**Background**

We build welded and machined handling equipment and sell it through dealers, who install and service it. Their customers convert packaging film and aluminium foil. They ask for a column-mounted pneumatic manipulator, guided by hand, with which one person can take a reel from a pallet, turn it and offer it to an unwinder.

**Goals**

- Carry reels of up to 110 kg, 220 to 400 mm across and 220 to 350 mm long, by their cores of 76 mm or 150 to 153 mm.
- Pick up upright reels 0.9 to 2.5 m from the column's axis, all round it, without winding up hoses.
- Turn the core level under power. Offer the reel with its centre 600 to 1,700 mm above the floor and up to 2.5 m out, with the core pointing any way.
- Move at up to 0.5 m/s.
- Keep the load up if the air fails or a hose bursts, and never release a reel in mid-air.
- Last 100 lifts a day for ten years.

**Constraints**

- Compressed air at 7 to 8 bar through G1/2 is the only supply. There is no electricity at the machine.
- The floor has four M20 anchors on a 490 mm square. Clear height is 4.5 m, indoors.
- The complete machine weighs at most 600 kg without a reel.
- Dealers' other tools must fit: six M12 screws on a 120 mm circle, with a 40 mm spigot.
- Gaps that could catch a finger between the tool's handle frame and its moving parts are at least 25 mm, to ISO 13854.
- We make 150 a year at a works cost of about €12,000. There is no money for moulds or casting patterns, and two fitters assemble each machine with ordinary hand tools, a press and a hoist.

The designer's answer:

**What hangs on the arm**

A level reel 350 mm long has its centre well ahead of the axis it tilts about. With the tool I have in mind that offset is 265 mm, so 110 kg makes 286 N m. A rope balancer would swing under that, so the arm must be rigid.

I choose a lifting link of 1,400 mm, then a level forearm of 1,710 mm that swings about a vertical elbow. A parallelogram keeps the elbow upright. With the offsets at the pivots, the radius is 3,250 mm with the link level. At either end of a 1,500 mm lift the link stands at 32.4° and loses 218 mm, leaving 3,032. If the core points back at the column, the reel's centre is still 2,767 mm out. A single straight boom would reach as far but could not come in to 0.9 m.

I allow 85 kg for the tool, 60 for the forearm, 29 for the elbow head and 57 for the links. The moment on the column is then about 8.5 kN m at full reach. The column is a 203 x 6.3 tube, which sees 46 MPa (8.5 kN m over 186 cm³). Its foot is the fatigue spot, so eight gussets spread the load, the longer four toward the anchors. A ring inside the tube keeps it round behind their heads.

**Balancing without a counterweight**

Everything beyond the link's end weighs 284 kg, or 3,900 N m at 1.4 m. The links and cylinders bring that to about 4,370 N m. A counterweight half a metre behind the pivot would weigh 890 kg, more than the whole machine may. Air has to carry it.

One cylinder acting on a 280 mm lever would need a 169 mm bore at 7 bar, so the next standard size, 200. The lower link is a ladder whose bars stand only 142 to 160 mm apart inside, and a 200 bore cannot pass between them. Two standard 125 mm cylinders can share the job. The lower one pushes with 8,590 N and the upper one pulls with 8,030 N. Together they give 4,650 N m with the link level. Their lugs stand 220 mm below and 240 mm above the link, so the lifting force stays within 1.4% over the stroke.

The parallelogram's pins are 180 mm apart. The overhanging forearm loads the lower turret pin with about 13.7 kN a side, 35 mm from its support: 181 MPa in a 30 mm pin of 42CrMo4. Jack screws shift that pin to trim out drift.

With no air, the arm rests on a threaded stop rod 180 mm along the link. It bears 24 kN. Rubber takes the first 4 mm, then a steel cup lands on the anvil.

**Three joints pushed by hand**

Slew, elbow and swivel turn about vertical axes, so weight does not drive them and they need no motor. Each has a pair of taper roller bearings on a hollow C45 spindle. At the slew, 8.5 kN m over 132 mm puts about 64 kN on each 100 mm bearing.

The slew is endless, with air crossing a rotary union. The elbow turns 300° between two buffers. Fully folded, it leaves the tool 736 mm from the column's axis, or 769 at the ends of the lift, and the grips cannot strike the column.

Each joint has an air-applied disc brake for parking. The slew's gives 249 N m (1,800 N, two pads at 0.4, 173 mm radius). That is 77 N at full reach: enough against drift, not against a person leaning on the tool.

**Holding a core and letting go**

The tool enters the core with a 70 mm mandrel. A 100 mm cylinder drives a 10° cone between four jaws, which open from 70 to 78.8 mm. A second mandrel with wider jaws covers 147 to 156 mm and is parked on the tool. To change them, the operator slackens one locking screw and unscrews the mandrel.

Two 63 mm cylinders tilt the cradle. With the core level they act on 148 mm and give 550 N m at 6 bar against the reel's 286. With it upright they give about 335, where the reel asks almost nothing.

The interlocks are pneumatic. A feeler beside the socket admits load pressure only when the reel's face is home, so gripping on air lifts nothing. Release takes two hands, and the jaws open only after the lower lift cylinder's own pressure shows that something else carries the reel. A blocking valve sits directly on each lift cylinder's working port, so no hose lies between it and the piston.

**Steel for 150 a year**

At this volume patterns would not pay, and the cost aim rules them out. The frames are laser-cut plate and sawn tube, mostly S355, welded and painted. Welding distorts, so link and elbow bearing seats are bored afterwards, and the forearm's spindle seat is faced and tapped after welding. The forearm is 110 x 4 square tube with two mitres: 68 MPa under the elbow's 3.8 kN m. Spindles and the arm's main pins are turned and ground. Aluminium serves for lighter pieces such as the tool's legs, guard posts, calipers and valve panels.

Cylinders, bearings, seals, valves and enclosures are catalogue items that a dealer can replace. Five air lines run in conduit along the lower link, up through the elbow spindle and inside the forearm to a second union at the swivel.

The fitters level the column on its studs, then bolt on the slew unit with the turret. The links go in through the turret's open top, with the stop rod put in place before the upper one, followed by the head and lift cylinders. The turret's air gear, forearm, swivel and bench-built tool follow. Most hoses and the covers come last. For service the arm must be landed, the reservoir drained and both lift cylinders vented at their gauge ports, because the blocking valves trap air in them. Each of these ports has a bleed valve, so that nobody undoes a plug or fitting under pressure. It is throttled to 0.5 mm: opened by mistake, it lets the arm sink by no more than about 15 mm a second. The lower port also feeds the release interlock, so its bleed valve sits ahead of that line's orifice: behind it, a leak would pass for a reel set down.

**Against the brief**

- **110 kg:** not shown yet. At 7 bar 6% is in hand, but before friction and on allowed weights; both must be worked out before release. At 6 bar only about 80 kg balances, so a weak supply shows at once.
- **Reel and core sizes:** met. A 400 mm reel passes the guard by 27 mm when tilted, and the 190 mm mandrel stays inside the shortest reel.
- **Working radius:** met all round, 769 mm at the near limit and 2,767 at the far one, both at the worst height, against 900 and 2,500.
- **Working height:** met, 447 to 1,947 mm for a level core against 600 to 1,700. A standard pallet's deck lies at 144 mm, and an upright reel of 220 mm comes down to 137. That sets the neck under the forearm at 211 mm: with 186 the reel would stop at 162. The swivel union's stubs reach up through the neck, because a longer hose would be pinched in the forearm with the elbow at its stop. One of 350 mm comes down to 7 mm above the floor, so the arm is landed without a reel: the stop's rubber gives another 31 mm at the tool.
- **Powered tilt:** met on paper, 550 N m at 6 bar against 286 with the core level. The endless swivel then points the core any way.
- **0.5 m/s:** to be tested. Lifting the rated reel that fast takes about 18 normal litres a second, and the air fuse shuts at 19. Only 0.4 of the 7 bar is left to drive it, so the pressure drop must be worked out first.
- **Load held, no release in mid-air:** provided for on the lift and grip, to be tested, but with two gaps. If the sensing tube on the lower gauge port bursts, a locked arm sinks by up to 14 mm a second, and with the arm in use the interlock takes the reel for set down: the line must be changed so that a burst shuts the port and blocks the set-down signal. A burst tilt hose can let a level reel swing down, so the tilt cylinders need piloted checks.
- **Ten years:** to be tested. I estimate that with a wall of 5 mm the column's foot would last 1.5 times the duty, which is a thin margin for a weld. If it cracks, the arm comes down, so the tube's wall is 6.3 mm: 186 cm³ instead of 150 gives about 2.8 times, by the cube of the stress, where the 1.35 on stress in EN 1993-1-9 asks 2.5. The welds must still be recalculated for this wall, with the inlet boss's, which sees the same moment.
- **Supply, anchors and tool flange:** met: G1/2 inlet, M20 holes on a 490 mm square, six M12 on a 120 mm circle with a 40 mm spigot.
- **Clear height:** met. The raised forearm tops out at 3,905 mm, under the 4,500.
- **600 kg:** met on paper. My budget is 440 kg, but adding up the pieces gives about 519. The first machine must be weighed.
- **Finger gaps:** met, 32 mm or more against 25 between the handle frame and the tilting parts.
- **€12,000:** not costed; the pieces must be priced before release. Welded plate and tube, standard cylinders and undriven joints serve it, and no piece needs a mould or pattern.
- **Two fitters:** to be tried on the first machine with hand tools, press and hoist.

**Open points**

The model that follows has no weld sizes. These points hold up its release:

- welds at the column's foot and inlet boss
- the sensing line and the tilt cylinders' checks
- balance and pressure drop at 7 bar
- the pieces' prices

design.py (build123d, millimetres) builds the pieces and their assembly, and ends with product, the parts list, where each made piece names the folder of its shop programs. Part 1 of 5:

FILE: design.py
"""Column-mounted pneumatic reel manipulator with two balancing cylinders and a tilting mandrel tool."""

from collections import namedtuple
from contextlib import contextmanager
from math import asin, atan2, ceil, copysign, cos, degrees, hypot, radians, sin, tan

from build123d import *


# ---------------------------------------------------------------- pose and ranges
SLEW, DROOP, ELBOW, SWIVEL = 224, 22, 133, -7
LINK, PIN_X, NOSE, FOREARM = 1400, -25, 165, 1710  # together the radius of 3250
# The elbow's stops are set for this tool: fully folded, the grips pass the column by 190 and the slew's limit pin by a finger's room, at any height
LIFT_STROKE, ELBOW_FOLD, ELBOW_TRAVEL, TILT_TRAVEL = 1500, 154.5, 300, 90
SWING = degrees(asin(LIFT_STROKE / 2 / LINK))

# ---------------------------------------------------------------- shop standards
LEAD, SLIP, WELD_GAP = 0.5, 0.04, 0.4  # lead-in chamfer; play of a pin or pilot; play of a tube in a cut hole
PRESS, STRETCH, END_PLAY = 0.03, 0.6, 0.5  # interference of a bearing seat and of rubber; play beside a welded face
EDGE_BREAK = 0.3  # chamfer on the cut edges of large plates that a hand meets; milled but not drawn
PITCH = {3: 0.5, 4: 0.7, 5: 0.8, 6: 1, 8: 1.25, 10: 1.5, 12: 1.75, 16: 2, 20: 2.5}
TAP_DRILL = {3: 2.5, 4: 3.3, 5: 4.2, 6: 5, 8: 6.8, 10: 8.5, 12: 10.2, 16: 14, 20: 17.5}
CLEAR = {3: 3.4, 4: 4.5, 5: 5.5, 6: 6.6, 8: 9, 10: 11, 12: 13.5, 16: 17.5, 20: 22}
SINK = 2.24  # head of ISO 10642, in diameters
Thread = namedtuple("Thread", "d pitch")
G18, G38, G12 = Thread(9.7, 0.907), Thread(16.7, 1.337), Thread(21, 1.814)  # ISO 228 ports
CLIP_GROOVE, CLIP_T, CLIP_END = 12, 1.3, 4  # DIN 6799 12
RISER, MAIN, FEED, SIGNAL = 14, 12, 6, 4  # hoses, by their outside diameters
HOSE_BORE = {RISER: 10, MAIN: 9, FEED: 4, SIGNAL: 2.5}
FITTING_BORE = {RISER: 8, MAIN: 8, FEED: 4, SIGNAL: 2.5}

# ---------------------------------------------------------------- column
BASE_W, BASE_T, BASE_Z, BASE_CORNER, BASE_DRAIN = 550, 20, 40, 20, 189
ANCHOR_PITCH, ANCHOR_L = 490, 130
COLUMN_D, COLUMN_WALL, COLUMN_TOP = 203, 6.3, 2150
FLANGE_D, FLANGE_T, FLANGE_PCD, FLANGE_BOLTS, SPIGOT_D = 300, 20, 255, 8, 184
COLUMN_L = COLUMN_TOP - FLANGE_T - BASE_Z - BASE_T
GUSSETS, GUSSET_H, GUSSET_TOP, GUSSET_SHOULDER, GUSSET_TOE, GUSSET_T, GUSSET_SNIPE = 8, 265, 42, 15, 8, 8, 30
GUSSET_FOOT, CORNER_GUSSET_FOOT = 105, 180  # every second gusset reaches out toward an anchor
STIFFENER_Z, STIFFENER_BORE, STIFFENER_T = GUSSET_H + COLUMN_WALL, 140, 5  # its underside, above the base plate
INLET_Z, INLET_BOSS_D, INLET_BOSS_L, INLET_BOSS_OUT, HAND_HOLE = 470, 92, 30, 6, 68  # above the base plate, at the back
INLET_PCD, INLET_COVER_T, SHUT_OFF_L = 80, 10, 62

# ---------------------------------------------------------------- the three upright joints
# Taper rollers to ISO 355, self-locking GUK nuts; z = 0 is the housing's mouth
Joint = namedtuple("Joint", "bore outer width seal_d seal_w span length nut_d nut_w pitch way body_d disc_d disc_bore disc_pcd")
SLEW_JOINT = Joint(100, 150, 32, 120, 12, 146, 193, 130, 26, 2, 50, 200, 380, 130, 176)
ELBOW_JOINT = Joint(70, 110, 25, 85, 12, 156, 170, 92, 18, 2, 36, 130, 340, 152, 176)
SWIVEL_JOINT = Joint(50, 80, 20, 60, 8, 67, 110, 70, 14, 1.5, 28.5, 110, 250, 66, 95)
SEAL_GAP, SLEEVE_OVER, SPINDLE_OVER, CUP_SHOULDER, RELIEF_W, RELIEF_DEPTH = 2, 4, 3, 5, 5, 1.5
DISC_T, DISC_SCREWS = 5.5, 6  # ground on both faces
SLEW_CHAMBER_D, ELBOW_CHAMBER_D, CUP_LAND = 180, 114, 5  # grease chambers between the cups
COLLAR_D, COLLAR_W = 133, 6  # the upper deck lies on it
GREASE_ANGLE, GREASE_THREAD, GREASE_WAY = -48, Thread(6, PITCH[6]), 3
SPINDLE_BOLTS, SPINDLE_HEAD_D, SPINDLE_PCD = 8, 148, 120
ELBOW_BOLT_ANGLES = (-40, -15, 15, 40)  # from the forearm's line, front and rear, so between its side seams; 9.8 kN on the worst bolt
SLEW_HEAD_T, ELBOW_HEAD_T, SWIVEL_HEAD_T, ROOT_RADIUS, ROOT_RAMP = 25, 23, 13, 3, 9  # 87 MPa at the slew head's root under 8.5 kN m, 113 at the elbow's under 3.8
SLEW_HEAD_D, SLEW_PCD, SLEW_HOLLOW_D, SLEW_HOLLOW_L = 180, 150, 80, 130
NECK_H = 167
DOG_RING_D, DOG_RING_T, DOG_PCD, DOG_POSTS, DOG_SPACER_D, DOG_SPACER_L = 270, 5, 236, 4, 16, 24
STRAP_W, STRAP_T, STRAP_PITCH, UNION_PITCH, UNION_FLANGE_T = 44, 5, 166, 72, 5
UNION_SCREWS = [(0, s * UNION_PITCH / 2) for s in (1, -1)]
PIPE_TOP, PIPE_L, PIPE_THREAD, CONNECTOR_FLATS, CONNECTOR_L = -4, 270, 10, 22, 30  # from the slew spindle's head

# ---------------------------------------------------------------- brakes: x outward from the pad, z from the disc's middle
# Floating calipers, pads and pistons
PAD_D, PAD_T, PAD_INSET, PAD_LIFT, PAD_PLAY, PAD_WEB, PAD_POCKET = 34, 16, 17, 1, 0.8, 6, 19
FIXED_PAD_T, PAD_SLIP = 6, 0.3
BRAKE_ROD_OUT, BRAKE_ROD_THREAD, BRAKE_ROD_TAP = 8, Thread(10, PITCH[10]), 16  # WH, KF and AF of ISO 21287
CALIPER_TOP, CALIPER_BOTTOM, CALIPER_THROAT, CALIPER_GAP = DISC_T / 2 + PAD_LIFT + PAD_T + BRAKE_ROD_OUT, 16.5, 26, (-6.5, 10.5)
SLIDE_D, SLIDE_L, SLIDE_HEAD_D, SLIDE_HEAD_H, SLIDE_THREAD, SLIDE_THREAD_L, SLIDE_EDGE = 16, 30, 24, 11, 12, 18, 16  # ISO 7379
CALIPER_SPRING_D, CALIPER_SPRING_T, CALIPER_SPRING_L = 28, 0.5, 2
SHIM_BORE, SHIM_T = 12.2, 2  # under each shoulder screw; peeled at assembly to between 0.5 and 4, until the fixed pad has its play
SHIM_Z = CALIPER_TOP + CALIPER_SPRING_L
EAR_Z = SHIM_Z + SHIM_T
Brake = namedtuple("Brake", "name caliper bore square ties height screw")  # cylinders to ISO 21287
SMALL_BRAKE = Brake("Brake", "Caliper", 50, 64, 46.5, 55, "Cap screw M6x65")
LARGE_BRAKE = Brake("Large brake", "Large caliper", 63, 76, 56.5, 59, "Cap screw M6x70")
EAR_IN, EAR_RIM = 96, 15

# ---------------------------------------------------------------- turret: x along the arm
DISC_Z = COLUMN_TOP + NECK_H + DISC_T / 2
FLOOR_Z, FLOOR_T, FLOOR_RIM = DISC_Z + EAR_Z, 25, 21
FLOOR_REAR, FLOOR_FRONT, FLOOR_Y, FLOOR_TAB_Y, FLOOR_TAB_W = -138, 80, 167, 200, 120
SLEW_BRAKE_ANGLE = -33
CHEEK_Z, CHEEK_H = FLOOR_Z + FLOOR_T, 865
SLEW_HEAD_Z = CHEEK_Z - COLUMN_TOP - NECK_H
CHEEK_Y, CHEEK_T, CHEEK_BEND, CHEEK_LIP, CHEEK_FRONT, CHEEK_REAR, CHEEK_LEAN = 155, 8, 10, 30, 62, -107, 2.5
CHEEK_CORNER = CHEEK_BEND + CHEEK_T
TIE_W, TIE_H, TIE_T, TIE_LEVELS = 250, 90, 4, (295, 645)
PIN_Z, PIN_GAP, TRUNNION = 2900, 180, 280
PIN_D, PIN_TAP, DRIFT_HOLE = 30, 24, 34
PIN_PLATE_W, PIN_PLATE_T, PIN_PLATE_SCREW = 60, 20, 110
TURRET_PIN = 2 * (CHEEK_Y + PIN_PLATE_T)
CAP_D, CAP_T = 42, 8
TRUNNION_W, TRUNNION_T, TRUNNION_SCREWS = 66, 12, 46
TRUNNION_PIN = 2 * (CHEEK_Y + TRUNNION_T)
REAR_PLATE_T, REAR_EYE_T, REAR_EYE_R, REAR_BUSH_D, REAR_BUSH_L = 12, 23, 27, 37, 20  # sealed needle bush HK 3020 to ISO 3245
RACE_D, RACE_L, RACE_SKIN = PIN_D - 0.01, 80, 1.5  # the trunnion pin is ground to h6 and hardened where the needles run
JACK_X, JACK_W, JACK_H, JACK_T, JACK_AXIS, JACK_D, JACK_L = 38, 36, 26, 20, 12, 12, 45  # each rear screw bears 11.7 kN
# Limit pin, holder and screws bear 13 kN between the dog rings without a set: 930 N at full reach
LIMIT_PIN_AT, LIMIT_PIN_D, LIMIT_PIN_L, LIMIT_PIN_OVER = (PIN_X, 230), 45, 185, 8
LIMIT_SHANK_L, LIMIT_TAPER_L, LIMIT_TIP_D = 110, 15, 25
LIMIT_HOLDER_W, LIMIT_HOLDER_IN, LIMIT_HOLDER_OUT, LIMIT_HOLDER_T = 110, 65, 36, 20
LIMIT_SCREWS = [(-38, -48), (38, -48)]

# ---------------------------------------------------------------- parallelogram
TUBE_D, TUBE_WALL, TUBE_OVER, TUBE_CAP_T = 114.3, 5, 50, 3
HUB_D, HUB_L, HUB_BORE = 76, 184, 56
TURRET_HUB_L = 285  # puts each bearing 35 from its pin plate: 181 MPa in the lower pin under 13.7 kN a side
ROLLER_D, ROLLER_W, ROLLER_RING = 62, 25, 40  # sealed spherical roller bearing 2206
SPACER_D, SPACER_BORE = 38, 30.5
BAR_H, BAR_W, BAR_WALL, BAR_SETBACK, BAR_COPE = 60, 20, 3, 25, 76.2
BAR_TURRET_Y, BAR_HEAD_Y = 90, 81  # the bars spread toward the turret, and pass the lower cylinder's end caps by 5.8 or more
BAR_SPLAY = degrees(atan2(BAR_TURRET_Y - BAR_HEAD_Y, LINK))
RUNG_X, RUNG_L, RUNG_W, RUNG_VENT = 1150, 145, 40, 8
LUG_X, LUG_DOWN, LUG_UP, LUG_R, LUG_T, LUG_GAP, LUG_ROOT = 950, 220, 240, 32, 12, 38, (840, 950)
LUG_Z = ((TUBE_D / 2) ** 2 - (LUG_GAP / 2) ** 2) ** 0.5
HORN_BACK, HORN_THROAT = (855, 155), (935, 138)
EYE_W, EYE_D = 37, 70  # ISO 8139, M27 x 2
CLIP_STATIONS, CONDUIT_D, CONDUIT_LIFT, CLIP_SCREW, CLIP_FOOT = (330, 620, 900, 1180), 21, 20, 16, 3

# ---------------------------------------------------------------- travel stop
# With the air off it bears the whole arm, 24 kN: the buffer gives a quarter of its length, then the rim of its cup lands on the anvil
STOP_ARM, STOP_Y, STOP_Z, STUD_D, STUD_OVER = 180, 130, 2625, 48, 5
STOP_X = PIN_X + STOP_ARM * cos(radians(SWING))  # the rod stands square on the anvil at both ends of the lift
STOP_ROD_D, STOP_EYE_W, STOP_EYE_L, STOP_ROD_START, STOP_ROD_L = 20, 25, 77, 47, 410
ANVIL_W, ANVIL_H, ANVIL_OUT, ANVIL_HOLE = 50, 50, 30, 26
GUIDE_D, GUIDE_PLAY = 32, 0.2
STOP_BRACKET_BACK, STOP_BRACKET_H, STOP_BRACKET_T, STOP_BRACKET_HOLE = 100, 80, 10, (-40, 0)
STOP_BUFFER_D, STOP_BUFFER_L = 40, 16
STOP_CUP_D, STOP_CUP_BORE, STOP_CUP_FLOOR, STOP_CUP_RIM = 50, 45, 18, 12

# ---------------------------------------------------------------- forearm: from the elbow axis, on the beam's centre line
RISE, BOX_W, BOX_WALL, BOX_CORNER = 200, 110, 4, 8
KNEE, KNEE_ANGLE, DROP = 375, 45, 215
SLOPE_L = KNEE / sin(radians(KNEE_ANGLE))
SEAT_T, SEAT_REAR, SEAT_FRONT, SEAT_W, SEAT_CORNER = 24, -102, 160, 148, 40
SEAT_TAP, SEAT_DRILL = 15, 18
DISC_RING_D, DISC_RING_T, DISC_RING_ANGLES = 204, 16, (-45, 0, 45)  # its screws, front and rear
TAIL_L, TAIL_W, TAIL_T, TAIL_LIFT, TAIL_ANGLE = 192, 44, 12, 2, 215
SEAT_Z = RISE - BOX_W / 2 - SEAT_T
END_CAP_T, DROP_PLATE_T = 4, 10
NECK_D, NECK_WALL, NECK_L = 82.5, 5, 211  # long enough to bring an upright reel of 220 down to a pallet's deck
NECK_FLANGE_D, NECK_FLANGE_T, NECK_PCD, NECK_BOLTS = 154, 12, 130, 6
UNION_SEAT_D, UNION_SEAT_DEPTH, UNION_PCD, UNION_THREAD = 100, 9, 90, Thread(30, 1.5)

# ---------------------------------------------------------------- elbow head: from its upper pin
HEAD_Y, HEAD_T, HEAD_TOP, HOUSING_TOP, HEAD_LOW_DECK = 94, 12, 95, 86, -70
ELBOW_DISC_Z, ELBOW_HEAD_Z = SEAT_Z - DISC_RING_T - DISC_T / 2, SEAT_Z - HOUSING_TOP - ELBOW_HEAD_T
DECK_TOP = ELBOW_DISC_Z - EAR_Z
HEAD_CHEEK_R, HEAD_CHEEK_FRONT, HEAD_CHEEK_TOP, HEAD_CHEEK_HOLE = 45, 108, 83, (-10, -62)
HEAD_CHEEK_EDGE = [(HEAD_CHEEK_FRONT, -118), (86, -124), (66, -175), (58, -222)]
HEAD_WEB_X, HEAD_WEB_T, HEAD_SHIM_T = 80, 8, HEAD_Y - HUB_L / 2 - END_PLAY
DECK_NOSE, DECK_CHAMFER = 266, 52
STOP_BAR_REAR, STOP_BAR_FRONT, STOP_BAR_Z, STOP_BAR_BULGE = -20, 26, 106.5, [(-20, 70), (-60, -6), (-58, -60)]
STOP_PLATE = [(STOP_BAR_REAR, 42), (50, 42), (80, 72), (80, HEAD_TOP), (STOP_BAR_FRONT, HEAD_TOP), (STOP_BAR_FRONT, STOP_BAR_Z + HEAD_T), (STOP_BAR_REAR, STOP_BAR_Z + HEAD_T)]
STOP_PLATE_T, STOP_PLATE_SCREWS, STOP_BAR_SCREWS = 8, [(-4, 58), (40, 58)], 28
# A wedge behind the elbow carries two buffers, which the flanks of the forearm meet
BUFFER_D, BUFFER_L, BUFFER_STUD, BUFFER_REACH, BUFFER_Z = 40, 30, 12, 197, 48
BUFFER_BLOCK_IN, BUFFER_BLOCK_OUT, BUFFER_BLOCK_H = 195, 235, 70
DEAD_ANGLE = 180 - ELBOW_TRAVEL / 2  # half of the sector that the forearm never enters
COVER_T, COVER_BEND, COVER_NOSE, COVER_CHIN, COVER_SLOPE, COVER_FLAP = 1.5, 2, 42, -128, 30, 222
COVER_REAR, COVER_TAIL, COVER_STEP, COVER_SCREW = 110, 72, -84, (94, -103)
COVER_HOLES = [(0, DECK_TOP - HEAD_T / 2), (0, HEAD_LOW_DECK + HEAD_T / 2)]

# ---------------------------------------------------------------- tool: from the tilt axis, the operator at -y
TOOL_TOP, TOOL_PLATE_T, TOOL_BOLTS, TOOL_SPIGOT, TOOL_SPIGOT_L = 935, 12, 6, 40, 5
FRAME_W, FRAME_WALL, FRAME_CORNER, BEAM_L, BEAM_Z, HOSE_WINDOW = 60, 3, 8, 460, 770, 36
BEAM_TOP, BEAM_UNDER = BEAM_Z + FRAME_W / 2, BEAM_Z - FRAME_W / 2
STEM_L, STEM_WINDOW_Z = TOOL_TOP - TOOL_PLATE_T - BEAM_TOP, 865
LEG_X, LEG_T, LEG_W, LEG_WAIST, LEG_KNEE, LEG_BACK = 185, 15, 70, 50, 215, 110
PAD_PLATE_H, PAD_PLATE_T, LEG_BOLTS, LEG_DOWELS, DOWEL_D, DOWEL_L = 120, 12, (640, 710), (660, 690), 8, 24
BALL_BORE, BALL_D, BALL_W, BALL_SEAT_D, BALL_SEAT_W, PIVOT_CAP_D = 25, 35.5, 20, 42, 16, 70  # spherical plain bearing GE 25 to ISO 12240-1
JOURNAL_END = LEG_X + (LEG_T + BALL_W) / 2
GUARD_Y, GUARD_X, GUARD_W, GUARD_T, GUARD_Z, GUARD_OUT, GUARD_ARM, GUARD_SCREWS = 290, 188, 45, 12, 228, 255, 28, (50, 90)
BOW_Z, UPPER_BOW_T = BEAM_UNDER + FRAME_CORNER, 8
POST_TAB_W, POST_TAB_H, POST_TAB_T = 55, 40, 6
GUARD_L = BOW_Z - GUARD_Z - GUARD_T
CRANK_X, CRANK_T, CRANK_R, CRANK_ANGLE, CRANK_BOSS, CRANK_EYE = 140, 15, 180, 30, 50, 20
CRANK_PIN = (-CRANK_R * sin(radians(CRANK_ANGLE)), CRANK_R * cos(radians(CRANK_ANGLE)))
HANGER_PIN, HANGER_T, SMALL_PIN_D, BEAM_CLIP = (-90, 700.5), 20, 16, (45, -8)
Fork = namedtuple("Fork", "width slot throat reach")
ROD_FORK, REAR_FORK = Fork(32, 16, 64, -96), Fork(51, 21, 21, 32)  # DIN 71752 G 16 x 64; clevis AB6 of ISO 15552, size 63
ARM_X, ARM_D, ARM_WALL, ARM_OVER = 63, 30, 3, 12
HANDLE_X, HANDLE_Y, HANDLE_Z, HANDLE_D, HANDLE_WALL, HANDLE_BEND = 215, -370, 725, 25, 2.5, 50
GRIP_D, GRIP_WALL, GRIP_L = 32, 4, 695  # 4% under the handle's size
# Over the whole tilt, cranks and grip cylinder pass the posts and their cross rail by 30 or more; ISO 13854 asks 25 for a finger
POST_X, POST_Y, RAIL_Y, FOOT_Z, FLAT_T, FLAT_W = 130, -250, -262, -30, 8, 38
POST_TOP = BEAM_Z - ARM_D / 2 - FLAT_T
STRUT_W, STRUT_Z = 20, GUARD_Z + GUARD_T + DOG_SPACER_L
HANDLE_PATH = [(-HANDLE_X, 0, FOOT_Z), (-HANDLE_X, 0, HANDLE_Z), (HANDLE_X, 0, HANDLE_Z), (HANDLE_X, 0, FOOT_Z)]
CLAMP_W, CLAMP_T, CLAMP_CAP_T, CLAMP_HALF, CLAMP_TOP, CLAMP_SCREWS, CLAMP_GAP = 40, 25, 18, 27, 70, 38, 0.5
STATION_TURN, SADDLE_W, SADDLE_H, SADDLE_BACK, SADDLE_FACE, SADDLE_SCREWS = 35, 50, 90, 4, 22, 60
STATION_W, STATION_DEPTH, STATION_H, LONG_STATION_H, LEVER_VALVE_H, BUTTON_PITCH, GLAND_PCD = 68, 53, 110, 136, 76, 30, 12
Station = namedtuple("Station", "side z piece height buttons")
STATIONS = [
    Station(-1, 627, "Two-button station", STATION_H, ("Blue", "Green")),
    Station(-1, 350, "Three-button station", LONG_STATION_H, ("Black", "White", "Green")),
    Station(-1, 65, "Two-button station", STATION_H, ("Blue", "Green")),
    Station(1, 640, "Two-button station", STATION_H, ("White", "Black")),
    Station(1, 480, "Lever valve", LEVER_VALVE_H, ()),
    Station(1, 200, "Lever valve", LEVER_VALVE_H, ()),
    Station(1, 65, "Two-button station", STATION_H, ("White", "Black")),
]
CARRIER_Y, CARRIER_T, CARRIER_W, CARRIER_TOP = -134, 6, 220, 1020
HOLDER_X, HOLDER_D, HOLDER_H, HOLDER_PAD_T, HOLDER_SCREWS = -212, 140, 50, 10, [(50, -14), (50, 14)]

# ---------------------------------------------------------------- cradle and mandrel
DECK_W, DECK_T, DECK_BORE, JOURNAL_D, ROD_WINDOW = 120, 10, 56, 50, 40
SOCKET_D, SOCKET_H, SOCKET_PCD, SOCKET_SCREWS, SOCKET_GRIP, DECK_SPACER_D = 104, 50, 82, 4, 31, 18
SOCKET_Z = -FRAME_W / 2 - DECK_T
MANDREL_Z = SOCKET_Z - SOCKET_H
CORE_STOP_D, CORE_STOP_T = 170, 4  # the socket's flange, which lands on cores of up to 153 bore
ROOT, ROOT_L, ROOT_NECK, LOCK_DEPTH = Thread(60, 2), 36, 14, 9
MANDREL_D, MANDREL_L, MANDREL_BORE, MANDREL_FLOOR, MANDREL_NOSE = 70, 190, 35.5, 182, 10
JAWS, JAW_Z, JAW_L, JAW_T, JAW_FOOT, JAW_BACK, JAW_PLAY, SLOT_RELIEF = 4, 135, 60, 10, 36, 22, 0.2, 8
JAW_TEETH, TOOTH_R, RING_PITCH, RING_BORE, RING_CORD, RING_GROOVE = (-13, -6.5, 0, 6.5, 13), 2.5, 44, 66, 3, 59
WIDE_JAW_R, WIDE_JAW_L, WIDE_RING_R = 73.5, 72, 69.9  # 147 to 156 across
WIDE_JAW_NOSE = (58, 52)  # where its lead-in begins
WEDGE_D, WEDGE_ANGLE, WEDGE_TOP, WEDGE_L, WEDGE_CONE, ROD_THREAD, ROD_THREAD_L = 35, 10, -10, 250, 62, Thread(20, 1.5), 30
WEDGE_TIP = WEDGE_D / 2 - WEDGE_CONE * tan(radians(WEDGE_ANGLE))
GRIP_OUT = 17  # of the grip cylinder's stroke, on a 76 core
FEELER_AT, FEELER_THREAD, FEELER_NECK, FEELER_NUT_H = (-90, 52), Thread(16, 1), 22, 6  # behind the cradle's bar
FEELER_W, FEELER_DEPTH, FEELER_H, FEELER_ROD_D, FEELER_STROKE = 30, 26, 45, 10, 20
FEELER_LUG_W, FEELER_LUG_T = 36, 8
# The tool takes reels up to 400 across and 350 long, which pass the lower bow by a finger's room: 35 kg of film, or the rated 110 kg of aluminium foil, 392 across
REEL_D, REEL_L, CORE_D = 375, 350, 76
JAW_R = ((CORE_D / 2) ** 2 - (JAW_T / 2) ** 2) ** 0.5

# ---------------------------------------------------------------- cylinders to ISO 15552: z from the rear pin
Ram = namedtuple("Ram", "bore stroke square ties tie_d rod_d start length cap piston closed boss_d boss_l port")
BALANCE = Ram(125, 320, 140, 110, 12, 32, 121, 480, 50, 60, 790, 60, 40, G12)  # closed: made eye 121, body 480, WH 65, locknut 14, rod eye 110
TILT = Ram(63, 250, 75, 56.5, 8, 20, REAR_FORK.reach, 371, 38, 45, 544, 45, 26, G38)  # closed: clevis 32, body 371, WH 37, locknut 8, fork 96
GRIP = Ram(100, 25, 112, 89, 10, 25, 0, 160, 24, 30, 193, 55, 8, G18)

# ---------------------------------------------------------------- valve boxes: x to the right, y up, z toward the lid
Case = namedtuple("Case", "w h depth lid screws_x screws_y")
TURRET_CASE, TOOL_CASE = Case(300, 400, 150, 25, 232, 320), Case(290, 225, 120, 25, 170, 160)
CASE_WALL, CASE_CORNER, CASE_POST, PANEL_T, PANEL_MARGIN, GROMMET_HOLE, GROMMET_BORE, PANEL_WINDOW = 3, 12, 14, 8, 25, 32, 24, 42
TURRET_CASE_UP, TOOL_CASE_X, TOOL_CASE_Z = 305, 25, 920
# Hose ways: the middle of the hole in the outer face, and the way out
TURRET_WAYS = {"arm": ((-60, 112, 0), (0, 0, -1)), "low": ((76, -115, 0), (0, 0, -1)), "top": ((0, 200, 90), (0, 1, 0)),
               "under": ((85, -200, 95), (0, -1, 0)), "brake": ((35, -200, 60), (0, -1, 0)), "sense": ((150, 75, 90), (1, 0, 0))}
TOOL_WAYS = {"arm": ((-TOOL_CASE_X, STEM_WINDOW_Z - TOOL_CASE_Z, 0), (0, 0, -1)), "rams": ((-50, -112.5, 72), (0, -1, 0)),
             "right": ((104, -112.5, 72), (0, -1, 0)), "left": ((-145, 15, 72), (-1, 0, 0)), "top": ((10, 112.5, 65), (0, 1, 0))}
# Valves: place on the panel, block, ports (x, y and their hoses) and knob or silencer (x, y, across, high)
Valve = namedtuple("Valve", "at size ports knob")
TURRET_VALVES = {
    "Isolating valve": Valve((60, -50), (120, 44, 35), {"in": (36, 0, MAIN), "out": (-30, 0, MAIN), "pilot": (8, -13, SIGNAL), "park": (-6, 13, SIGNAL)}, None),
    "Distributor": Valve((-62, 0), (120, 30, 25), {"in": (0, 0, MAIN), "relay": (-38, 0, MAIN), "arm": (20, 0, FEED), "tool": (37, 6, SIGNAL), "empty": (37, -6, SIGNAL)}, None),
    "Air fuse": Valve((-58, -56), (112, 30, 30), {"in": (34, 0, MAIN), "out": (-34, 0, MAIN)}, None),
    "Relay valve": Valve((-40, -120), (110, 70, 45), {"in": (-28, -26, MAIN), "low": (24, -20, MAIN), "top": (28, 18, MAIN), "pilot": (-8, -24, SIGNAL)}, (-2, 4, 26, 24)),
    "Threshold valve": Valve((75, 133), (84, 36, 30), {"in": (22, -8, SIGNAL), "tee": (22, 8, SIGNAL), "out": (-22, 8, SIGNAL)}, (0, 0, 20, 20)),
    "Delay valve": Valve((85, 97), (72, 20, 26), {"in": (16, 0, SIGNAL), "out": (-16, 0, SIGNAL)}, (0, 0, 12, 10)),
    "Lock valve": Valve((80, 70), (84, 20, 20), {name: (22 - 11 * k, 0, SIGNAL) for k, name in enumerate(("in", "pilot", "low", "top", "open"))}, None),
    "Set-down valve": Valve((-84, 36), (76, 30, 26), {"in": (18, 7, SIGNAL), "pilot": (18, -7, SIGNAL), "out": (-18, 7, SIGNAL)}, (0, 0, 18, 16)),
    "Ramp valve": Valve((-85, 70), (72, 24, 20), {"in": (-16, 0, SIGNAL), "out": (16, 0, SIGNAL)}, (0, 0, 12, 10)),
    "Empty regulator": Valve((80, 15), (84, 44, 35), {"in": (-22, -12, SIGNAL), "out": (-22, 12, SIGNAL)}, (8, 0, 28, 34)),
    "Shuttle valve": Valve((-10, 62), (64, 20, 20), {"a": (15, 0, SIGNAL), "b": (0, 0, SIGNAL), "c": (-15, 0, SIGNAL)}, None),
    "Brake manifold": Valve((-50, 160), (92, 20, 20), {name: (28 - 14 * k, 0, SIGNAL) for k, name in enumerate(("lock", "park", "a", "b", "c"))}, None),
}
BLIND_PORTS = ("pilot", "park")  # shut off from the working gallery while the machine runs
RAM_LINES = ("left out", "left back", "grip", "free", "right out", "right back")
ARM_TUBES = BANK_TUBES = (FEED, SIGNAL, SIGNAL, SIGNAL, SIGNAL)


def station_tubes(k):
    """What enters a station from above: one supply, and a tube for each button and lever position from there down."""
    return (SIGNAL,) * (1 + sum(len(station.buttons) or 2 for station in STATIONS[k:] if station.side == STATIONS[k].side))


TOOL_VALVES = {
    "Valve bank": Valve((-15, 48), (130, 56, 32), {**{line: (14 * k - 46, 12, FEED) for k, line in enumerate(RAM_LINES)}, "pilots": (35, -15, *BANK_TUBES)}, (-30, -14, 20, 16)),
    "Logic block": Valve((62, -28), (112, 72, 26), {"arm": (-12, -22, *ARM_TUBES), "left": (-28, 20, *station_tubes(0)), "right": (28, 20, *station_tubes(3)), "pilots": (26, -23, *BANK_TUBES),
                                                    "brake": (0, 27, SIGNAL), "gripped": (0, 14, SIGNAL), "load": (0, 1, SIGNAL)}, None),
}
KNOB_AT, KNOB_D, KNOB_L, REGULATOR_W, REGULATOR_SCREWS = (52, 47), 30, 22, 54, 42  # the load regulator, in the tool box's right wall
SWIVEL_UNION_ENDS = (-125, 134)  # its two mouths, from the spindle's tip; the upper one reaches up the neck, which keeps the forearm's hose short
TIE_MOUNT_H, FLOOR_TIE, LEG_TIE = 10, (-10, -112), (10, 530)  # places of their screws
VALVE_EDGE, VALVE_FOOT, NIPPLE_H = 6, 9, 12
FILTER_AT, FILTER_SCREWS = (-90, 95), 36  # on the box's far wall
TANK_D, TANK_Z, TANK_L, TANK_AT, TANK_FEET, TANK_SCREWS = 130, 2500, 560, (-105, -248), (2560, 3000), (-45, -15)


# ================================================================ features that many pieces share
UP = (Align.CENTER, Align.CENTER, Align.MIN)
FLIP, SIDE = Rot(180, 0, 0), Rot(90, 0, 0)
SIDES = (1, -1)


def facing(point, way, x_dir=None):
    """The place at a point whose z axis looks along way."""
    return Location(Plane(origin=point, z_dir=way, x_dir=x_dir))


def polar(r, angle):
    return (r * cos(radians(angle)), r * sin(radians(angle)))


def circle_of(count, pcd, start=0):
    return [polar(pcd / 2, start + 360 * k / count) for k in range(count)]


def front_and_rear(pcd, angles):
    return [polar(pcd / 2, end + angle) for end in (0, 180) for angle in angles]


def corners(w, h=None):
    return [(sx * w / 2, sy * (h or w) / 2) for sx in SIDES for sy in SIDES]


def pair(pitch):
    return [(s * pitch / 2, 0) for s in SIDES]


def on(face, points):
    return [face * Pos(*p) for p in points]


def patch(x0, x1, y0, y1, r=0, mode=Mode.ADD):
    """A rectangle between limits, in the open sketch."""
    with Locations(((x0 + x1) / 2, (y0 + y1) / 2)):
        if r:
            RectangleRounded(abs(x1 - x0), abs(y1 - y0), r, mode=mode)
        else:
            Rectangle(abs(x1 - x0), abs(y1 - y0), mode=mode)


def discs(d, *points, mode=Mode.ADD):
    with Locations(*points):
        Circle(d / 2, mode=mode)


def outline(*points, mode=Mode.ADD):
    """A polygon in the open sketch, whichever way round its corners are given."""
    area = sum(a[0] * b[1] - a[1] * b[0] for a, b in zip(points, points[1:] + points[:1]))
    Polygon(*(points if area > 0 else points[::-1]), align=None, mode=mode)


def lever(a, ra, b, rb):
    """Two circles and the tangents between them, in the open sketch."""
    way = degrees(atan2(b[1] - a[1], b[0] - a[0]))
    spread = 90 - degrees(asin((ra - rb) / hypot(b[0] - a[0], b[1] - a[1])))
    touch = [(c[0] + polar(r, way + s * spread)[0], c[1] + polar(r, way + s * spread)[1]) for c, r, s in ((a, ra, -1), (b, rb, -1), (b, rb, 1), (a, ra, 1))]
    outline(*touch)
    discs(2 * ra, a)
    discs(2 * rb, b)


def tangent(point, centre, r, side):
    """Where a line from the point touches a circle; side 1 is on its left."""
    way = degrees(atan2(centre[1] - point[1], centre[0] - point[0]))
    dx, dy = polar(r, way + side * (90 + degrees(asin(r / hypot(centre[0] - point[0], centre[1] - point[1])))))
    return (centre[0] + dx, centre[1] + dy)


def block(x0, x1, y0, y1, z0, z1, r=0, mode=Mode.ADD):
    with BuildSketch(Plane.XY.offset(z0)) as plan:
        patch(x0, x1, y0, y1, r)
    extrude(plan.sketch, z1 - z0, mode=mode)


def rod(d, z0, z1, *places, mode=Mode.ADD):
    with Locations(*(places or [Pos()])), Locations((0, 0, min(z0, z1))):
        Cylinder(d / 2, abs(z1 - z0), align=UP, mode=mode)


def spun(*points, mode=Mode.ADD):
    """An outline of (radius, z) points, revolved about z."""
    with BuildSketch(Plane.XZ) as half:
        outline(*points)
    revolve(half.sketch, Axis.Z, mode=mode)


def stepped(outside, inside=(), lead=LEAD):
    """A turned body from steps (diameter, from z, to z), with a lead-in on every outer corner."""
    with BuildSketch(Plane.XZ) as half:
        for mode, steps in ((Mode.ADD, outside), (Mode.SUBTRACT, inside)):
            for d, z0, z1 in steps:
                patch(0, d / 2, z0, z1, mode=mode)
        if lead:
            face = half.sketch_local.face()
            chamfer([v for v in half.vertices() if v.X > lead and sum(face.is_inside((v.X + x, v.Y + y)) for x, y in corners(0.02)) == 1], lead)
    revolve(half.sketch, Axis.Z)


def groove(d, z0, z1, to_d):
    spun((d / 2, z0), (to_d / 2, z0), (to_d / 2, z1), (d / 2, z1), mode=Mode.SUBTRACT)


def holes(d, *places):
    with Locations(*places):
        Hole(d / 2)


def bores(d, depth, *places):
    """Holes that go in by depth from places whose z looks out of the metal."""
    rod(d, -depth, 0, *places, mode=Mode.SUBTRACT)


def sunk(size, *places):
    with Locations(*places):
        CounterSinkHole(CLEAR[size] / 2, SINK * size / 2, counter_sink_angle=90)


def drilled(d, depth, *places):
    """Blind holes that end in the drill's point."""
    bores(d, depth, *places)
    with Locations(*places), Locations(Pos(0, 0, -depth) * FLIP):
        Cone(d / 2, 0, d / 2 / tan(radians(59)), align=UP, mode=Mode.SUBTRACT)


def tapped(size, depth, *places, pitch=None):
    """Blind tapped holes, drilled three pitches deeper."""
    bores(size, depth, *places)
    drilled(size - pitch if pitch else TAP_DRILL[size], depth + 3 * (pitch or PITCH[size]), *places)


def panel(at, t, points):
    with BuildSketch(Plane(at)) as flat:
        outline(*points)
    extrude(flat.sketch, t)


def fold(at, y0, y1, angle, t, r):
    """A bend along the y axis of a place; gives the place of the flat beyond it."""
    here = Plane(at)
    with BuildSketch(Plane(origin=here.origin, x_dir=here.y_dir, z_dir=here.x_dir)) as edge:
        patch(y0, y1, 0, t)
    revolve(edge.sketch, Axis(here.origin + here.z_dir * (t + r), -here.y_dir), angle)
    return at * Pos(0, 0, t + r) * Rot(0, -angle, 0) * Pos(0, 0, -t - r)


def hollow_section(w, h, wall, corner, x0, x1):
    """A rectangular tube along x."""
    with BuildSketch(Plane.YZ.offset(x0)) as section:
        RectangleRounded(w, h, corner)
        RectangleRounded(w - 2 * wall, h - 2 * wall, corner - wall, mode=Mode.SUBTRACT)
    extrude(section.sketch, x1 - x0)


def annulus(d, bore, t):
    with BuildSketch() as plan:
        Circle(d / 2)
        Circle(bore / 2, mode=Mode.SUBTRACT)
    extrude(plan.sketch, t)


def mitre(x, angle, keep):
    split(bisect_by=Plane(origin=(x, 0, 0), z_dir=(cos(radians(angle)), 0, -sin(radians(angle)))), keep=keep)


def pad_place(joint, angle=0):
    return Rot(0, 0, angle) * Pos(joint.disc_d / 2 - PAD_INSET, 0)


def slide_holes(brake):
    """The two shoulder screws on which a caliper floats."""
    return [(brake.square / 2 + SLIDE_EDGE, s * (brake.square / 2 - SLIDE_EDGE)) for s in SIDES]


def brake_ear(at, brake, rim=EAR_RIM):
    """The ear that carries a brake, with the window for its cylinder, in the open sketch."""
    half = brake.square / 2
    with Locations(at):
        patch(-EAR_IN, half + 2 * SLIDE_EDGE + 2, -half - rim, half + rim, 14)
        RectangleRounded(brake.square + 2, brake.square + 2, 6, mode=Mode.SUBTRACT)


def shoulder_z(joint):
    return -joint.seal_w - SEAL_GAP


def nut_z(joint):
    return -joint.span - joint.seal_w - SLEEVE_OVER


def tip_z(joint):
    return nut_z(joint) - joint.nut_w - SPINDLE_OVER


def seats(joint):
    """The bore of a housing: a seat from each end, and the shoulder between the cups."""
    seat = joint.outer - PRESS
    return [(seat, 0, shoulder_z(joint) - joint.width), (joint.outer - 2 * CUP_SHOULDER, 0, -joint.length), (seat, joint.width - joint.span, -joint.length)]


def grease_chamber(joint, d):
    """The wider bore between the two shoulders of a housing."""
    rod(d, shoulder_z(joint) - joint.width - CUP_LAND, joint.width - joint.span + CUP_LAND, mode=Mode.SUBTRACT)


def threaded_tip(joint):
    """The thread for a spindle's locknut, its relief, and the sliding seat of the cone that the nut sets."""
    groove(joint.bore - PRESS, nut_z(joint) + 2, shoulder_z(joint) - joint.width, joint.seal_d)
    groove(joint.bore, tip_z(joint), nut_z(joint) + 2, joint.seal_d)
    groove(joint.bore - 2 * RELIEF_DEPTH, nut_z(joint) + 2, nut_z(joint) + 2 + RELIEF_W, joint.seal_d)


def root_relief(joint, z):
    """An undercut that gives room for a radius where a spindle's hub meets the underside of its head."""
    hub, r = joint.seal_d / 2, ROOT_RADIUS
    with BuildSketch(Plane.XZ) as half:
        with BuildLine():
            Polyline((hub, z), (hub, z - r - ROOT_RAMP), (hub - r, z - r))
            CenterArc((hub, z - r), r, 90, 90)
        make_face()
    revolve(half.sketch, Axis.Z, mode=Mode.SUBTRACT)


INLET_HOLES = circle_of(4, INLET_PCD, 45)
FLANGE_HOLES = circle_of(FLANGE_BOLTS, FLANGE_PCD, 180 / FLANGE_BOLTS)
DOG_HOLES = circle_of(DOG_POSTS, DOG_PCD)
SLEW_HOLES = circle_of(SPINDLE_BOLTS, SLEW_PCD, 180 / SPINDLE_BOLTS)
ELBOW_HOLES = front_and_rear(SPINDLE_PCD, ELBOW_BOLT_ANGLES)
NECK_HOLES = circle_of(NECK_BOLTS, NECK_PCD, 180 / NECK_BOLTS)
TOOL_HOLES = circle_of(TOOL_BOLTS, SPINDLE_PCD, 180 / TOOL_BOLTS)
SOCKET_HOLES = circle_of(SOCKET_SCREWS, SOCKET_PCD)
GUARD_HOLES = [(s * GUARD_X, GUARD_Y) for s in SIDES]
SLEW_PAD = pad_place(SLEW_JOINT, SLEW_BRAKE_ANGLE)
ELBOW_PAD = Pos(NOSE, 0) * pad_place(ELBOW_JOINT, -90)
SWIVEL_PAD = pad_place(SWIVEL_JOINT)
GREASE_PORT = Rot(0, 0, GREASE_ANGLE) * facing((SLEW_JOINT.body_d / 2, 0, shoulder_z(SLEW_JOINT) + SEAL_GAP / 2), (1, 0, 0))  # opens between the upper seal and its bearing


def disc_holes(joint):
    if joint is ELBOW_JOINT:
        return front_and_rear(joint.disc_pcd, DISC_RING_ANGLES)
    return circle_of(DISC_SCREWS, joint.disc_pcd, 180 / DISC_SCREWS)


# ================================================================ column
def make_base_plate():
    with BuildPart() as plate:
        with BuildSketch():
            RectangleRounded(BASE_W, BASE_W, BASE_CORNER)
        extrude(amount=BASE_T)
        holes(CLEAR[20], *corners(ANCHOR_PITCH))
        Hole(BASE_DRAIN / 2)  # vent and drain
    return plate.part


def make_column_tube():
    with BuildPart() as tube:
        annulus(COLUMN_D, COLUMN_D - 2 * COLUMN_WALL, COLUMN_L)
        bores(INLET_BOSS_D, INLET_BOSS_L, facing((0, COLUMN_D / 2, INLET_Z), (0, 1, 0)))
    return tube.part


def make_inlet_boss():
    """Rims the hole through which a cord draws the riser's end out, to be plugged in the open."""
    with BuildPart() as boss:
        annulus(INLET_BOSS_D, HAND_HOLE, INLET_BOSS_L)
        tapped(6, 14, *on(Pos(0, 0, INLET_BOSS_L), INLET_HOLES))
    return boss.part


def make_inlet_cover():
    with BuildPart() as cover:
        annulus(INLET_BOSS_D + 6, G12.d, INLET_COVER_T)  # air inlet G1/2
        holes(CLEAR[6], *INLET_HOLES)
    return cover.part


def make_column_stiffener():
    """Keeps the tube round where the gussets end. It is welded all round from the tube's foot, before the base plate goes on."""
    with BuildPart() as stiffener:
        annulus(COLUMN_D - 2 * COLUMN_WALL - WELD_GAP, STIFFENER_BORE, STIFFENER_T)
    return stiffener.part


def make_gusset(foot):
    with BuildPart() as gusset:
        with BuildSketch():
            outline((GUSSET_SNIPE, 0), (foot, 0), (foot, GUSSET_TOE), (GUSSET_TOP, GUSSET_H), (0, GUSSET_H), (0, GUSSET_SNIPE))
            fillet(vertices().group_by(Axis.Y)[-1].sort_by(Axis.X)[-1], GUSSET_SHOULDER)
        extrude(amount=GUSSET_T)
    return gusset.part


def make_column_flange():
    with BuildPart() as flange:
        annulus(FLANGE_D, SPIGOT_D + WELD_GAP, FLANGE_T)
        holes(CLEAR[16], *FLANGE_HOLES)
    return flange.part


# ================================================================ upright joints and brakes
def make_slew_foot():
    with BuildPart() as foot:
        annulus(FLANGE_D, SPIGOT_D + WELD_GAP, FLANGE_T)
        holes(16, *FLANGE_HOLES)
        holes(8, *DOG_HOLES)
    return foot.part


def make_slew_housing():
    j = SLEW_JOINT
    with BuildPart() as housing:
        stepped([(j.body_d, 0, FLANGE_T - NECK_H), (SPIGOT_D, 0, -j.length)], seats(j))
        grease_chamber(j, SLEW_CHAMBER_D)
        tapped(GREASE_THREAD.d, 10, GREASE_PORT)
        bores(GREASE_WAY, j.body_d / 2, GREASE_PORT)
        tapped(6, 14, *disc_holes(j))
        tapped(6, 14, *on(Pos(0, 0, -j.length) * FLIP, pair(STRAP_PITCH)))
    return housing.part


def make_elbow_housing():
    j, deck = ELBOW_JOINT, DECK_TOP - HEAD_T - HOUSING_TOP
    with BuildPart() as housing:
        stepped([(j.body_d, 0, -j.length), (COLLAR_D, deck, deck - COLLAR_W)], seats(j))
        grease_chamber(j, ELBOW_CHAMBER_D)
    return housing.part


def make_swivel_housing():
    j = SWIVEL_JOINT
    with BuildPart() as housing:
        stepped([(j.body_d, 0, -j.length), (NECK_FLANGE_D, NECK_FLANGE_T - j.length, -j.length)], [*seats(j), (UNION_SEAT_D, UNION_SEAT_DEPTH - j.length, -j.length)])
        holes(10, *NECK_HOLES)
        tapped(6, 14, *disc_holes(j))
        tapped(4, 10, *on(Pos(0, 0, UNION_SEAT_DEPTH - j.length) * FLIP, pair(UNION_PCD)))
    return housing.part


def make_slew_spindle():
    j, head = SLEW_JOINT, SLEW_HEAD_Z
    with BuildPart() as spindle:
        stepped([(j.bore + PRESS, tip_z(j), 0), (j.seal_d, shoulder_z(j), head), (SLEW_HEAD_D, head, head + SLEW_HEAD_T)],
                [(j.way, tip_z(j), head + SLEW_HEAD_T), (SLEW_HOLLOW_D, tip_z(j), tip_z(j) + SLEW_HOLLOW_L)])
        root_relief(j, head)
        tapped(5, 10, *on(Pos(0, 0, head + SLEW_HEAD_T), UNION_SCREWS))
        threaded_tip(j)
        holes(CLEAR[12], *SLEW_HOLES)
    return spindle.part


def make_elbow_spindle():
    j, top = ELBOW_JOINT, ELBOW_HEAD_Z + ELBOW_HEAD_T
    with BuildPart() as spindle:
        stepped([(j.bore + PRESS, tip_z(j), 0), (j.seal_d, shoulder_z(j), top), (SPINDLE_HEAD_D, ELBOW_HEAD_Z, top)], [(j.way, tip_z(j), top)])
        root_relief(j, ELBOW_HEAD_Z)
        threaded_tip(j)
        holes(CLEAR[12], *ELBOW_HOLES)
    return spindle.part


def make_swivel_spindle():
    """Its head is the tool flange."""
    j, face = SWIVEL_JOINT, EAR_Z + DISC_T / 2
    with BuildPart() as spindle:
        stepped([(j.bore + PRESS, tip_z(j), 0), (j.seal_d, shoulder_z(j), face), (SPINDLE_HEAD_D, face - SWIVEL_HEAD_T, face), (TOOL_SPIGOT, face, face + TOOL_SPIGOT_L)],
                [(j.way, tip_z(j), face + TOOL_SPIGOT_L), (UNION_THREAD.d, tip_z(j), tip_z(j) + 18)])
        threaded_tip(j)
        holes(12, *TOOL_HOLES)
    return spindle.part


def make_seal_sleeve(joint):
    with BuildPart() as sleeve:
        stepped([(joint.seal_d, 0, joint.seal_w + SLEEVE_OVER)], [(joint.bore + 0.2, 0, joint.seal_w + SLEEVE_OVER)])
    return sleeve.part


def make_brake_disc(joint):
    with BuildPart() as disc:
        annulus(joint.disc_d, joint.disc_bore, DISC_T)
        sunk(6, *on(Pos(0, 0, DISC_T), disc_holes(joint)))
    return disc.part


def make_disc_ring():
    """Holds the elbow's disc off the forearm, so that the caliper's jaw passes between them."""
    with BuildPart() as ring:
        stepped([(DISC_RING_D, 0, DISC_RING_T)], [(ELBOW_JOINT.disc_bore, 0, DISC_RING_T)])
        holes(CLEAR[6], *disc_holes(ELBOW_JOINT))
    return ring.part


def make_dog_ring():
    """The slew is endless as delivered. Where a site needs a sector, the installer clamps two dogs between these rings.

    Each dog carries a buffer like the elbow's, which takes the loaded arm's 30 J at under 8 kN on the limit pin.
    """
    with BuildPart() as ring:
        annulus(DOG_RING_D, SLEW_JOINT.body_d + 2, DOG_RING_T)
        holes(CLEAR[8], *DOG_HOLES)
    return ring.part

def make_spacer(d, bore, length):
    with BuildPart() as spacer:
        stepped([(d, 0, length)], [(bore, 0, length)], 0.3)
    return spacer.part


def make_dog_spacer():
    return make_spacer(DOG_SPACER_D, CLEAR[8], DOG_SPACER_L)


def make_union_strap():
    """Holds the pipe connector by its hexagon, so that standpipe and rotor stand still, and lets it slide up when the union is changed."""
    with BuildPart() as strap:
        with BuildSketch():
            SlotOverall(SPIGOT_D - 1, STRAP_W)
        extrude(amount=STRAP_T)
        hexagon(CONNECTOR_FLATS + 0.8, 0, STRAP_T, mode=Mode.SUBTRACT)
        holes(CLEAR[6], *pair(STRAP_PITCH))
    return strap.part


def make_caliper(brake):
    top, half, (low, high) = Pos(0, 0, CALIPER_TOP), brake.square / 2, CALIPER_GAP
    with BuildPart() as caliper:
        with BuildSketch(Plane.XZ):
            patch(-half, half + 2 * SLIDE_EDGE, -CALIPER_BOTTOM, CALIPER_TOP)
            with Locations((CALIPER_THROAT - brake.square, (low + high) / 2)):
                SlotOverall(2 * brake.square, high - low, mode=Mode.SUBTRACT)
        extrude(amount=half, both=True)
        bores(PAD_D, CALIPER_TOP + DISC_T / 2 + PAD_PLAY + FIXED_PAD_T, top)
        tapped(6, 12.5, *on(top, corners(brake.ties)))
        holes(SLIDE_D, *slide_holes(brake))
        rod(SLIDE_HEAD_D + 1, -CALIPER_BOTTOM, SHIM_Z - SLIDE_L, *slide_holes(brake), mode=Mode.SUBTRACT)
    return caliper.part


def make_brake_pad():
    with BuildPart() as pad:
        stepped([(PAD_D - PAD_SLIP, 0, PAD_T)], [(PAD_POCKET, 0, PAD_T - PAD_WEB)])
        Hole(CLEAR[BRAKE_ROD_THREAD.d] / 2)
    return pad.part


def make_fixed_pad():
    """Bonded into a recess of the caliper's jaw, which takes its shear."""
    with BuildPart() as pad:
        stepped([(PAD_D - PAD_SLIP, 0, FIXED_PAD_T)])
    return pad.part


# ================================================================ turret
def make_turret_floor():
    with BuildPart() as floor:
        with BuildSketch():
            patch(FLOOR_REAR, FLOOR_FRONT, -FLOOR_Y, FLOOR_Y, 12)
            patch(LIMIT_PIN_AT[0] - FLOOR_TAB_W / 2, LIMIT_PIN_AT[0] + FLOOR_TAB_W / 2, 0, FLOOR_TAB_Y, 12)
            Circle(SLEW_JOINT.body_d / 2)
            brake_ear(SLEW_PAD, LARGE_BRAKE, FLOOR_RIM)
        extrude(amount=FLOOR_T)
        Hole((SLEW_JOINT.seal_d + WELD_GAP) / 2)
        holes(12, *SLEW_HOLES)
        holes(SLIDE_THREAD, *on(SLEW_PAD, slide_holes(LARGE_BRAKE)))
        holes(12, *on(Pos(*LIMIT_PIN_AT), LIMIT_SCREWS))
        tapped(3, 8, (*FLOOR_TIE, FLOOR_T))
    return floor.part


def make_turret_cheek(side):
    """A channel that narrows upward; side 1 is the near cheek, -1 the far one, which carries the reservoir."""
    pin_y, lean = PIN_Z - CHEEK_Z, radians(CHEEK_LEAN)
    slant = CHEEK_H / cos(lean)
    with BuildPart() as cheek:
        panel(Pos(), CHEEK_T, [(CHEEK_REAR, 0), (CHEEK_FRONT, 0), (CHEEK_FRONT, CHEEK_H), (CHEEK_REAR + CHEEK_H * tan(lean), CHEEK_H)])
        front = fold(Pos(CHEEK_FRONT, 0), 0, CHEEK_H, 90, CHEEK_T, CHEEK_BEND)
        panel(front, CHEEK_T, [(0, 0), (CHEEK_LIP, 0), (CHEEK_LIP, CHEEK_H), (0, CHEEK_H)])
        rear = fold(Pos(CHEEK_REAR, 0) * Rot(0, 0, 180 - CHEEK_LEAN), -slant, 0, 90, CHEEK_T, CHEEK_BEND)
        panel(rear, CHEEK_T, [(0, 0), (CHEEK_LIP, 0), (CHEEK_LIP, -slant), (0, -slant)])
        box_screws = [(CHEEK_Y - CHEEK_CORNER - TURRET_CASE.screws_x / 2, s * TURRET_CASE.screws_y / 2 - TURRET_CASE_UP) for s in SIDES]
        rod(6, 0, CHEEK_T, *on(rear, box_screws), mode=Mode.SUBTRACT)
        holes(PIN_D, (PIN_X, pin_y))
        holes(DRIFT_HOLE, (PIN_X, pin_y - PIN_GAP))
        holes(8, (PIN_X, pin_y - PIN_PLATE_SCREW))
        for s in SIDES:
            holes(PIN_D, (PIN_X, pin_y + s * TRUNNION))
            holes(6, *on(Pos(PIN_X, pin_y + s * TRUNNION), corners(TRUNNION_SCREWS)))
        if side < 0:
            holes(6, *[(x, z - CHEEK_Z) for x in TANK_SCREWS for z in TANK_FEET])
            mirror(about=Plane.YZ, mode=Mode.REPLACE)
    return cheek.part


def make_turret_tie():
    with BuildPart() as tie:
        Box(TIE_W, TIE_H, TIE_T, align=UP)
        holes(3, (0, 0))
    return tie.part


def make_jack_lug():
    with BuildPart() as lug:
        with BuildSketch():
            patch(-JACK_W / 2, JACK_W / 2, 0, JACK_H)
            fillet(vertices().group_by(Axis.Y)[-1], 6)
        extrude(amount=JACK_T)
        holes(JACK_D, (0, JACK_AXIS))
    return lug.part


def make_stop_bracket():
    """Ties the anvil to the cheek's web."""
    with BuildPart() as bracket:
        block(-STOP_BRACKET_BACK, ANVIL_OUT, -STOP_BRACKET_H / 2, STOP_BRACKET_H / 2, 0, STOP_BRACKET_T, 10)
        Hole(CLEAR[SMALL_PIN_D] / 2)
        holes(CLEAR[10], STOP_BRACKET_HOLE)
    return bracket.part


def make_pin_plate():
    """Hangs on the upper pin and carries the lower one, which the jack screws shift to trim drift."""
    with BuildPart() as plate:
        with BuildSketch():
            patch(-PIN_PLATE_W / 2, PIN_PLATE_W / 2, -PIN_GAP - PIN_PLATE_W / 2, 0)
            fillet(vertices().group_by(Axis.Y)[0], 6)
            Circle(PIN_PLATE_W / 2)
        extrude(amount=PIN_PLATE_T)
        holes(PIN_D, (0, 0), (0, -PIN_GAP))
        holes(CLEAR[10], (0, -PIN_PLATE_SCREW))
    return plate.part


def make_trunnion_flange():
    with BuildPart() as flange:
        with BuildSketch():
            RectangleRounded(TRUNNION_W, TRUNNION_W, 10)
        extrude(amount=TRUNNION_T)
        Hole(PIN_D / 2)
        holes(CLEAR[6], *corners(TRUNNION_SCREWS))
    return flange.part


def make_pin(length, d=PIN_D - SLIP):
    """Ground from quenched and tempered bar; a cap at each end keeps it in."""
    with BuildPart() as pin:
        stepped([(d, -length / 2, length / 2)], lead=1)
        tapped(10, PIN_TAP, Pos(0, 0, length / 2), Pos(0, 0, -length / 2) * FLIP)
    return pin.part


def make_turret_pin():
    return make_pin(TURRET_PIN)


def make_trunnion_pin():
    return make_pin(TRUNNION_PIN, RACE_D)


def make_head_pin():
    return make_pin(2 * (HEAD_Y + HEAD_T))


def make_lug_pin():
    return make_pin(LUG_GAP + 2 * LUG_T)


def make_cap(d):
    with BuildPart() as cap:
        stepped([(d, 0, CAP_T)], lead=1)
        sunk(10, (0, 0, CAP_T))
    return cap.part


def make_turret_spacer():
    with BuildPart() as spacer:
        annulus(SPACER_D, SPACER_BORE, CHEEK_Y - CHEEK_T - TURRET_HUB_L / 2 - END_PLAY)
    return spacer.part


def make_trunnion_spacer():
    return make_spacer(SPACER_D, SPACER_BORE, CHEEK_Y - CHEEK_T - REAR_EYE_T / 2 - END_PLAY)


def make_rear_plate():
    """Screwed to a balancing cylinder's end cap, on the square TG of ISO 15552."""
    with BuildPart() as plate:
        with BuildSketch():
            RectangleRounded(BALANCE.square, BALANCE.square, BALANCE.tie_d)
        extrude(amount=REAR_PLATE_T)
        holes(CLEAR[BALANCE.tie_d], *corners(BALANCE.ties))
    return plate.part


def make_rear_eye():
    """Longer than the standard's eye, so that the end cap clears the lower link's hub. Both flanks are faced, so it keeps its play between the spacers."""
    with BuildPart() as eye:
        with BuildSketch():
            patch(-REAR_EYE_R, REAR_EYE_R, 0, BALANCE.start - REAR_PLATE_T)
            Circle(REAR_EYE_R)
        extrude(amount=REAR_EYE_T)
        Hole(REAR_BUSH_D / 2)
    return eye.part


def make_head_shim():
    with BuildPart() as shim:
        annulus(SPACER_D, SPACER_BORE, HEAD_SHIM_T)
    return shim.part


def make_limit_holder():
    half, edge = LIMIT_HOLDER_W / 2, FLOOR_TAB_Y - LIMIT_PIN_AT[1]
    with BuildPart() as holder:
        with BuildSketch():
            right = [(half, -LIMIT_HOLDER_IN), (half, edge), tangent((half, edge), (0, 0), LIMIT_HOLDER_OUT, -1)]
            outline(*right, *[(-x, y) for x, y in right[::-1]])
            fillet([v for v in vertices() if v.Y < 0], 10)
            Circle(LIMIT_HOLDER_OUT)
        extrude(amount=LIMIT_HOLDER_T)
        Hole((LIMIT_PIN_D + WELD_GAP) / 2)
        holes(CLEAR[12], *LIMIT_SCREWS)
    return holder.part


def make_limit_pin():
    """Passes through its holder at full size and is welded on both faces; z = 0 under the holder."""
    r, tip, top = LIMIT_PIN_D / 2, LIMIT_TIP_D / 2, LIMIT_HOLDER_T + LIMIT_PIN_OVER
    with BuildPart() as pin:
        spun((0, top), (r, top), (r, -LIMIT_SHANK_L), (tip, -LIMIT_SHANK_L - LIMIT_TAPER_L), (tip, -LIMIT_PIN_L), (0, -LIMIT_PIN_L))
        rims = edges().filter_by(GeomType.CIRCLE).sort_by(Axis.Z)
        chamfer([rims[0], rims[-1]], 1)
    return pin.part


# ================================================================ parallelogram and travel stop
def make_link_tube():
    with BuildPart() as tube:
        with BuildSketch(Plane.YZ.offset(-TUBE_OVER)):
            Circle(TUBE_D / 2)
            Circle(TUBE_D / 2 - TUBE_WALL, mode=Mode.SUBTRACT)
        extrude(amount=LINK + 2 * TUBE_OVER)
        holes(HUB_D, SIDE, Pos(LINK, 0) * SIDE)
        holes(STUD_D, Pos(STOP_ARM, 0) * SIDE)
    return tube.part


def make_link_cap():
    with BuildPart() as cap:
        annulus(TUBE_D - TUBE_WALL, 5, TUBE_CAP_T)  # with a vent
    return cap.part


def make_link_hub(length):
    half = length / 2
    with BuildPart() as hub:
        stepped([(HUB_D, -half, half)], [(HUB_BORE, -half, half), *[(ROLLER_D - PRESS, s * half, s * (half - ROLLER_W)) for s in SIDES]])
    return hub.part


def make_push_lug():
    eye, (rear, front) = (LUG_X, -LUG_DOWN), [(x, -LUG_Z) for x in LUG_ROOT]
    with BuildPart() as lug:
        with BuildSketch():
            outline(rear, tangent(rear, eye, LUG_R, -1), tangent(front, eye, LUG_R, 1), front)
            discs(2 * LUG_R, eye)
        extrude(amount=LUG_T)
        holes(PIN_D, eye)
    return lug.part


def make_pull_lug():
    # A horn that sweeps forward to the upper cylinder's eye
    rear, front = [(x, LUG_Z) for x in LUG_ROOT]
    nape, chin = [(LUG_X + polar(LUG_R, a)[0], LUG_UP + polar(LUG_R, a)[1]) for a in (138, -42)]
    with BuildPart() as lug:
        with BuildSketch():
            with BuildLine():
                Line(rear, front)
                ThreePointArc(front, HORN_THROAT, chin)
                ThreePointArc(chin, (LUG_X, LUG_UP + LUG_R), nape)
                ThreePointArc(nape, HORN_BACK, rear)
            make_face()
        extrude(amount=LUG_T)
        holes(PIN_D, (LUG_X, LUG_UP))
    return lug.part
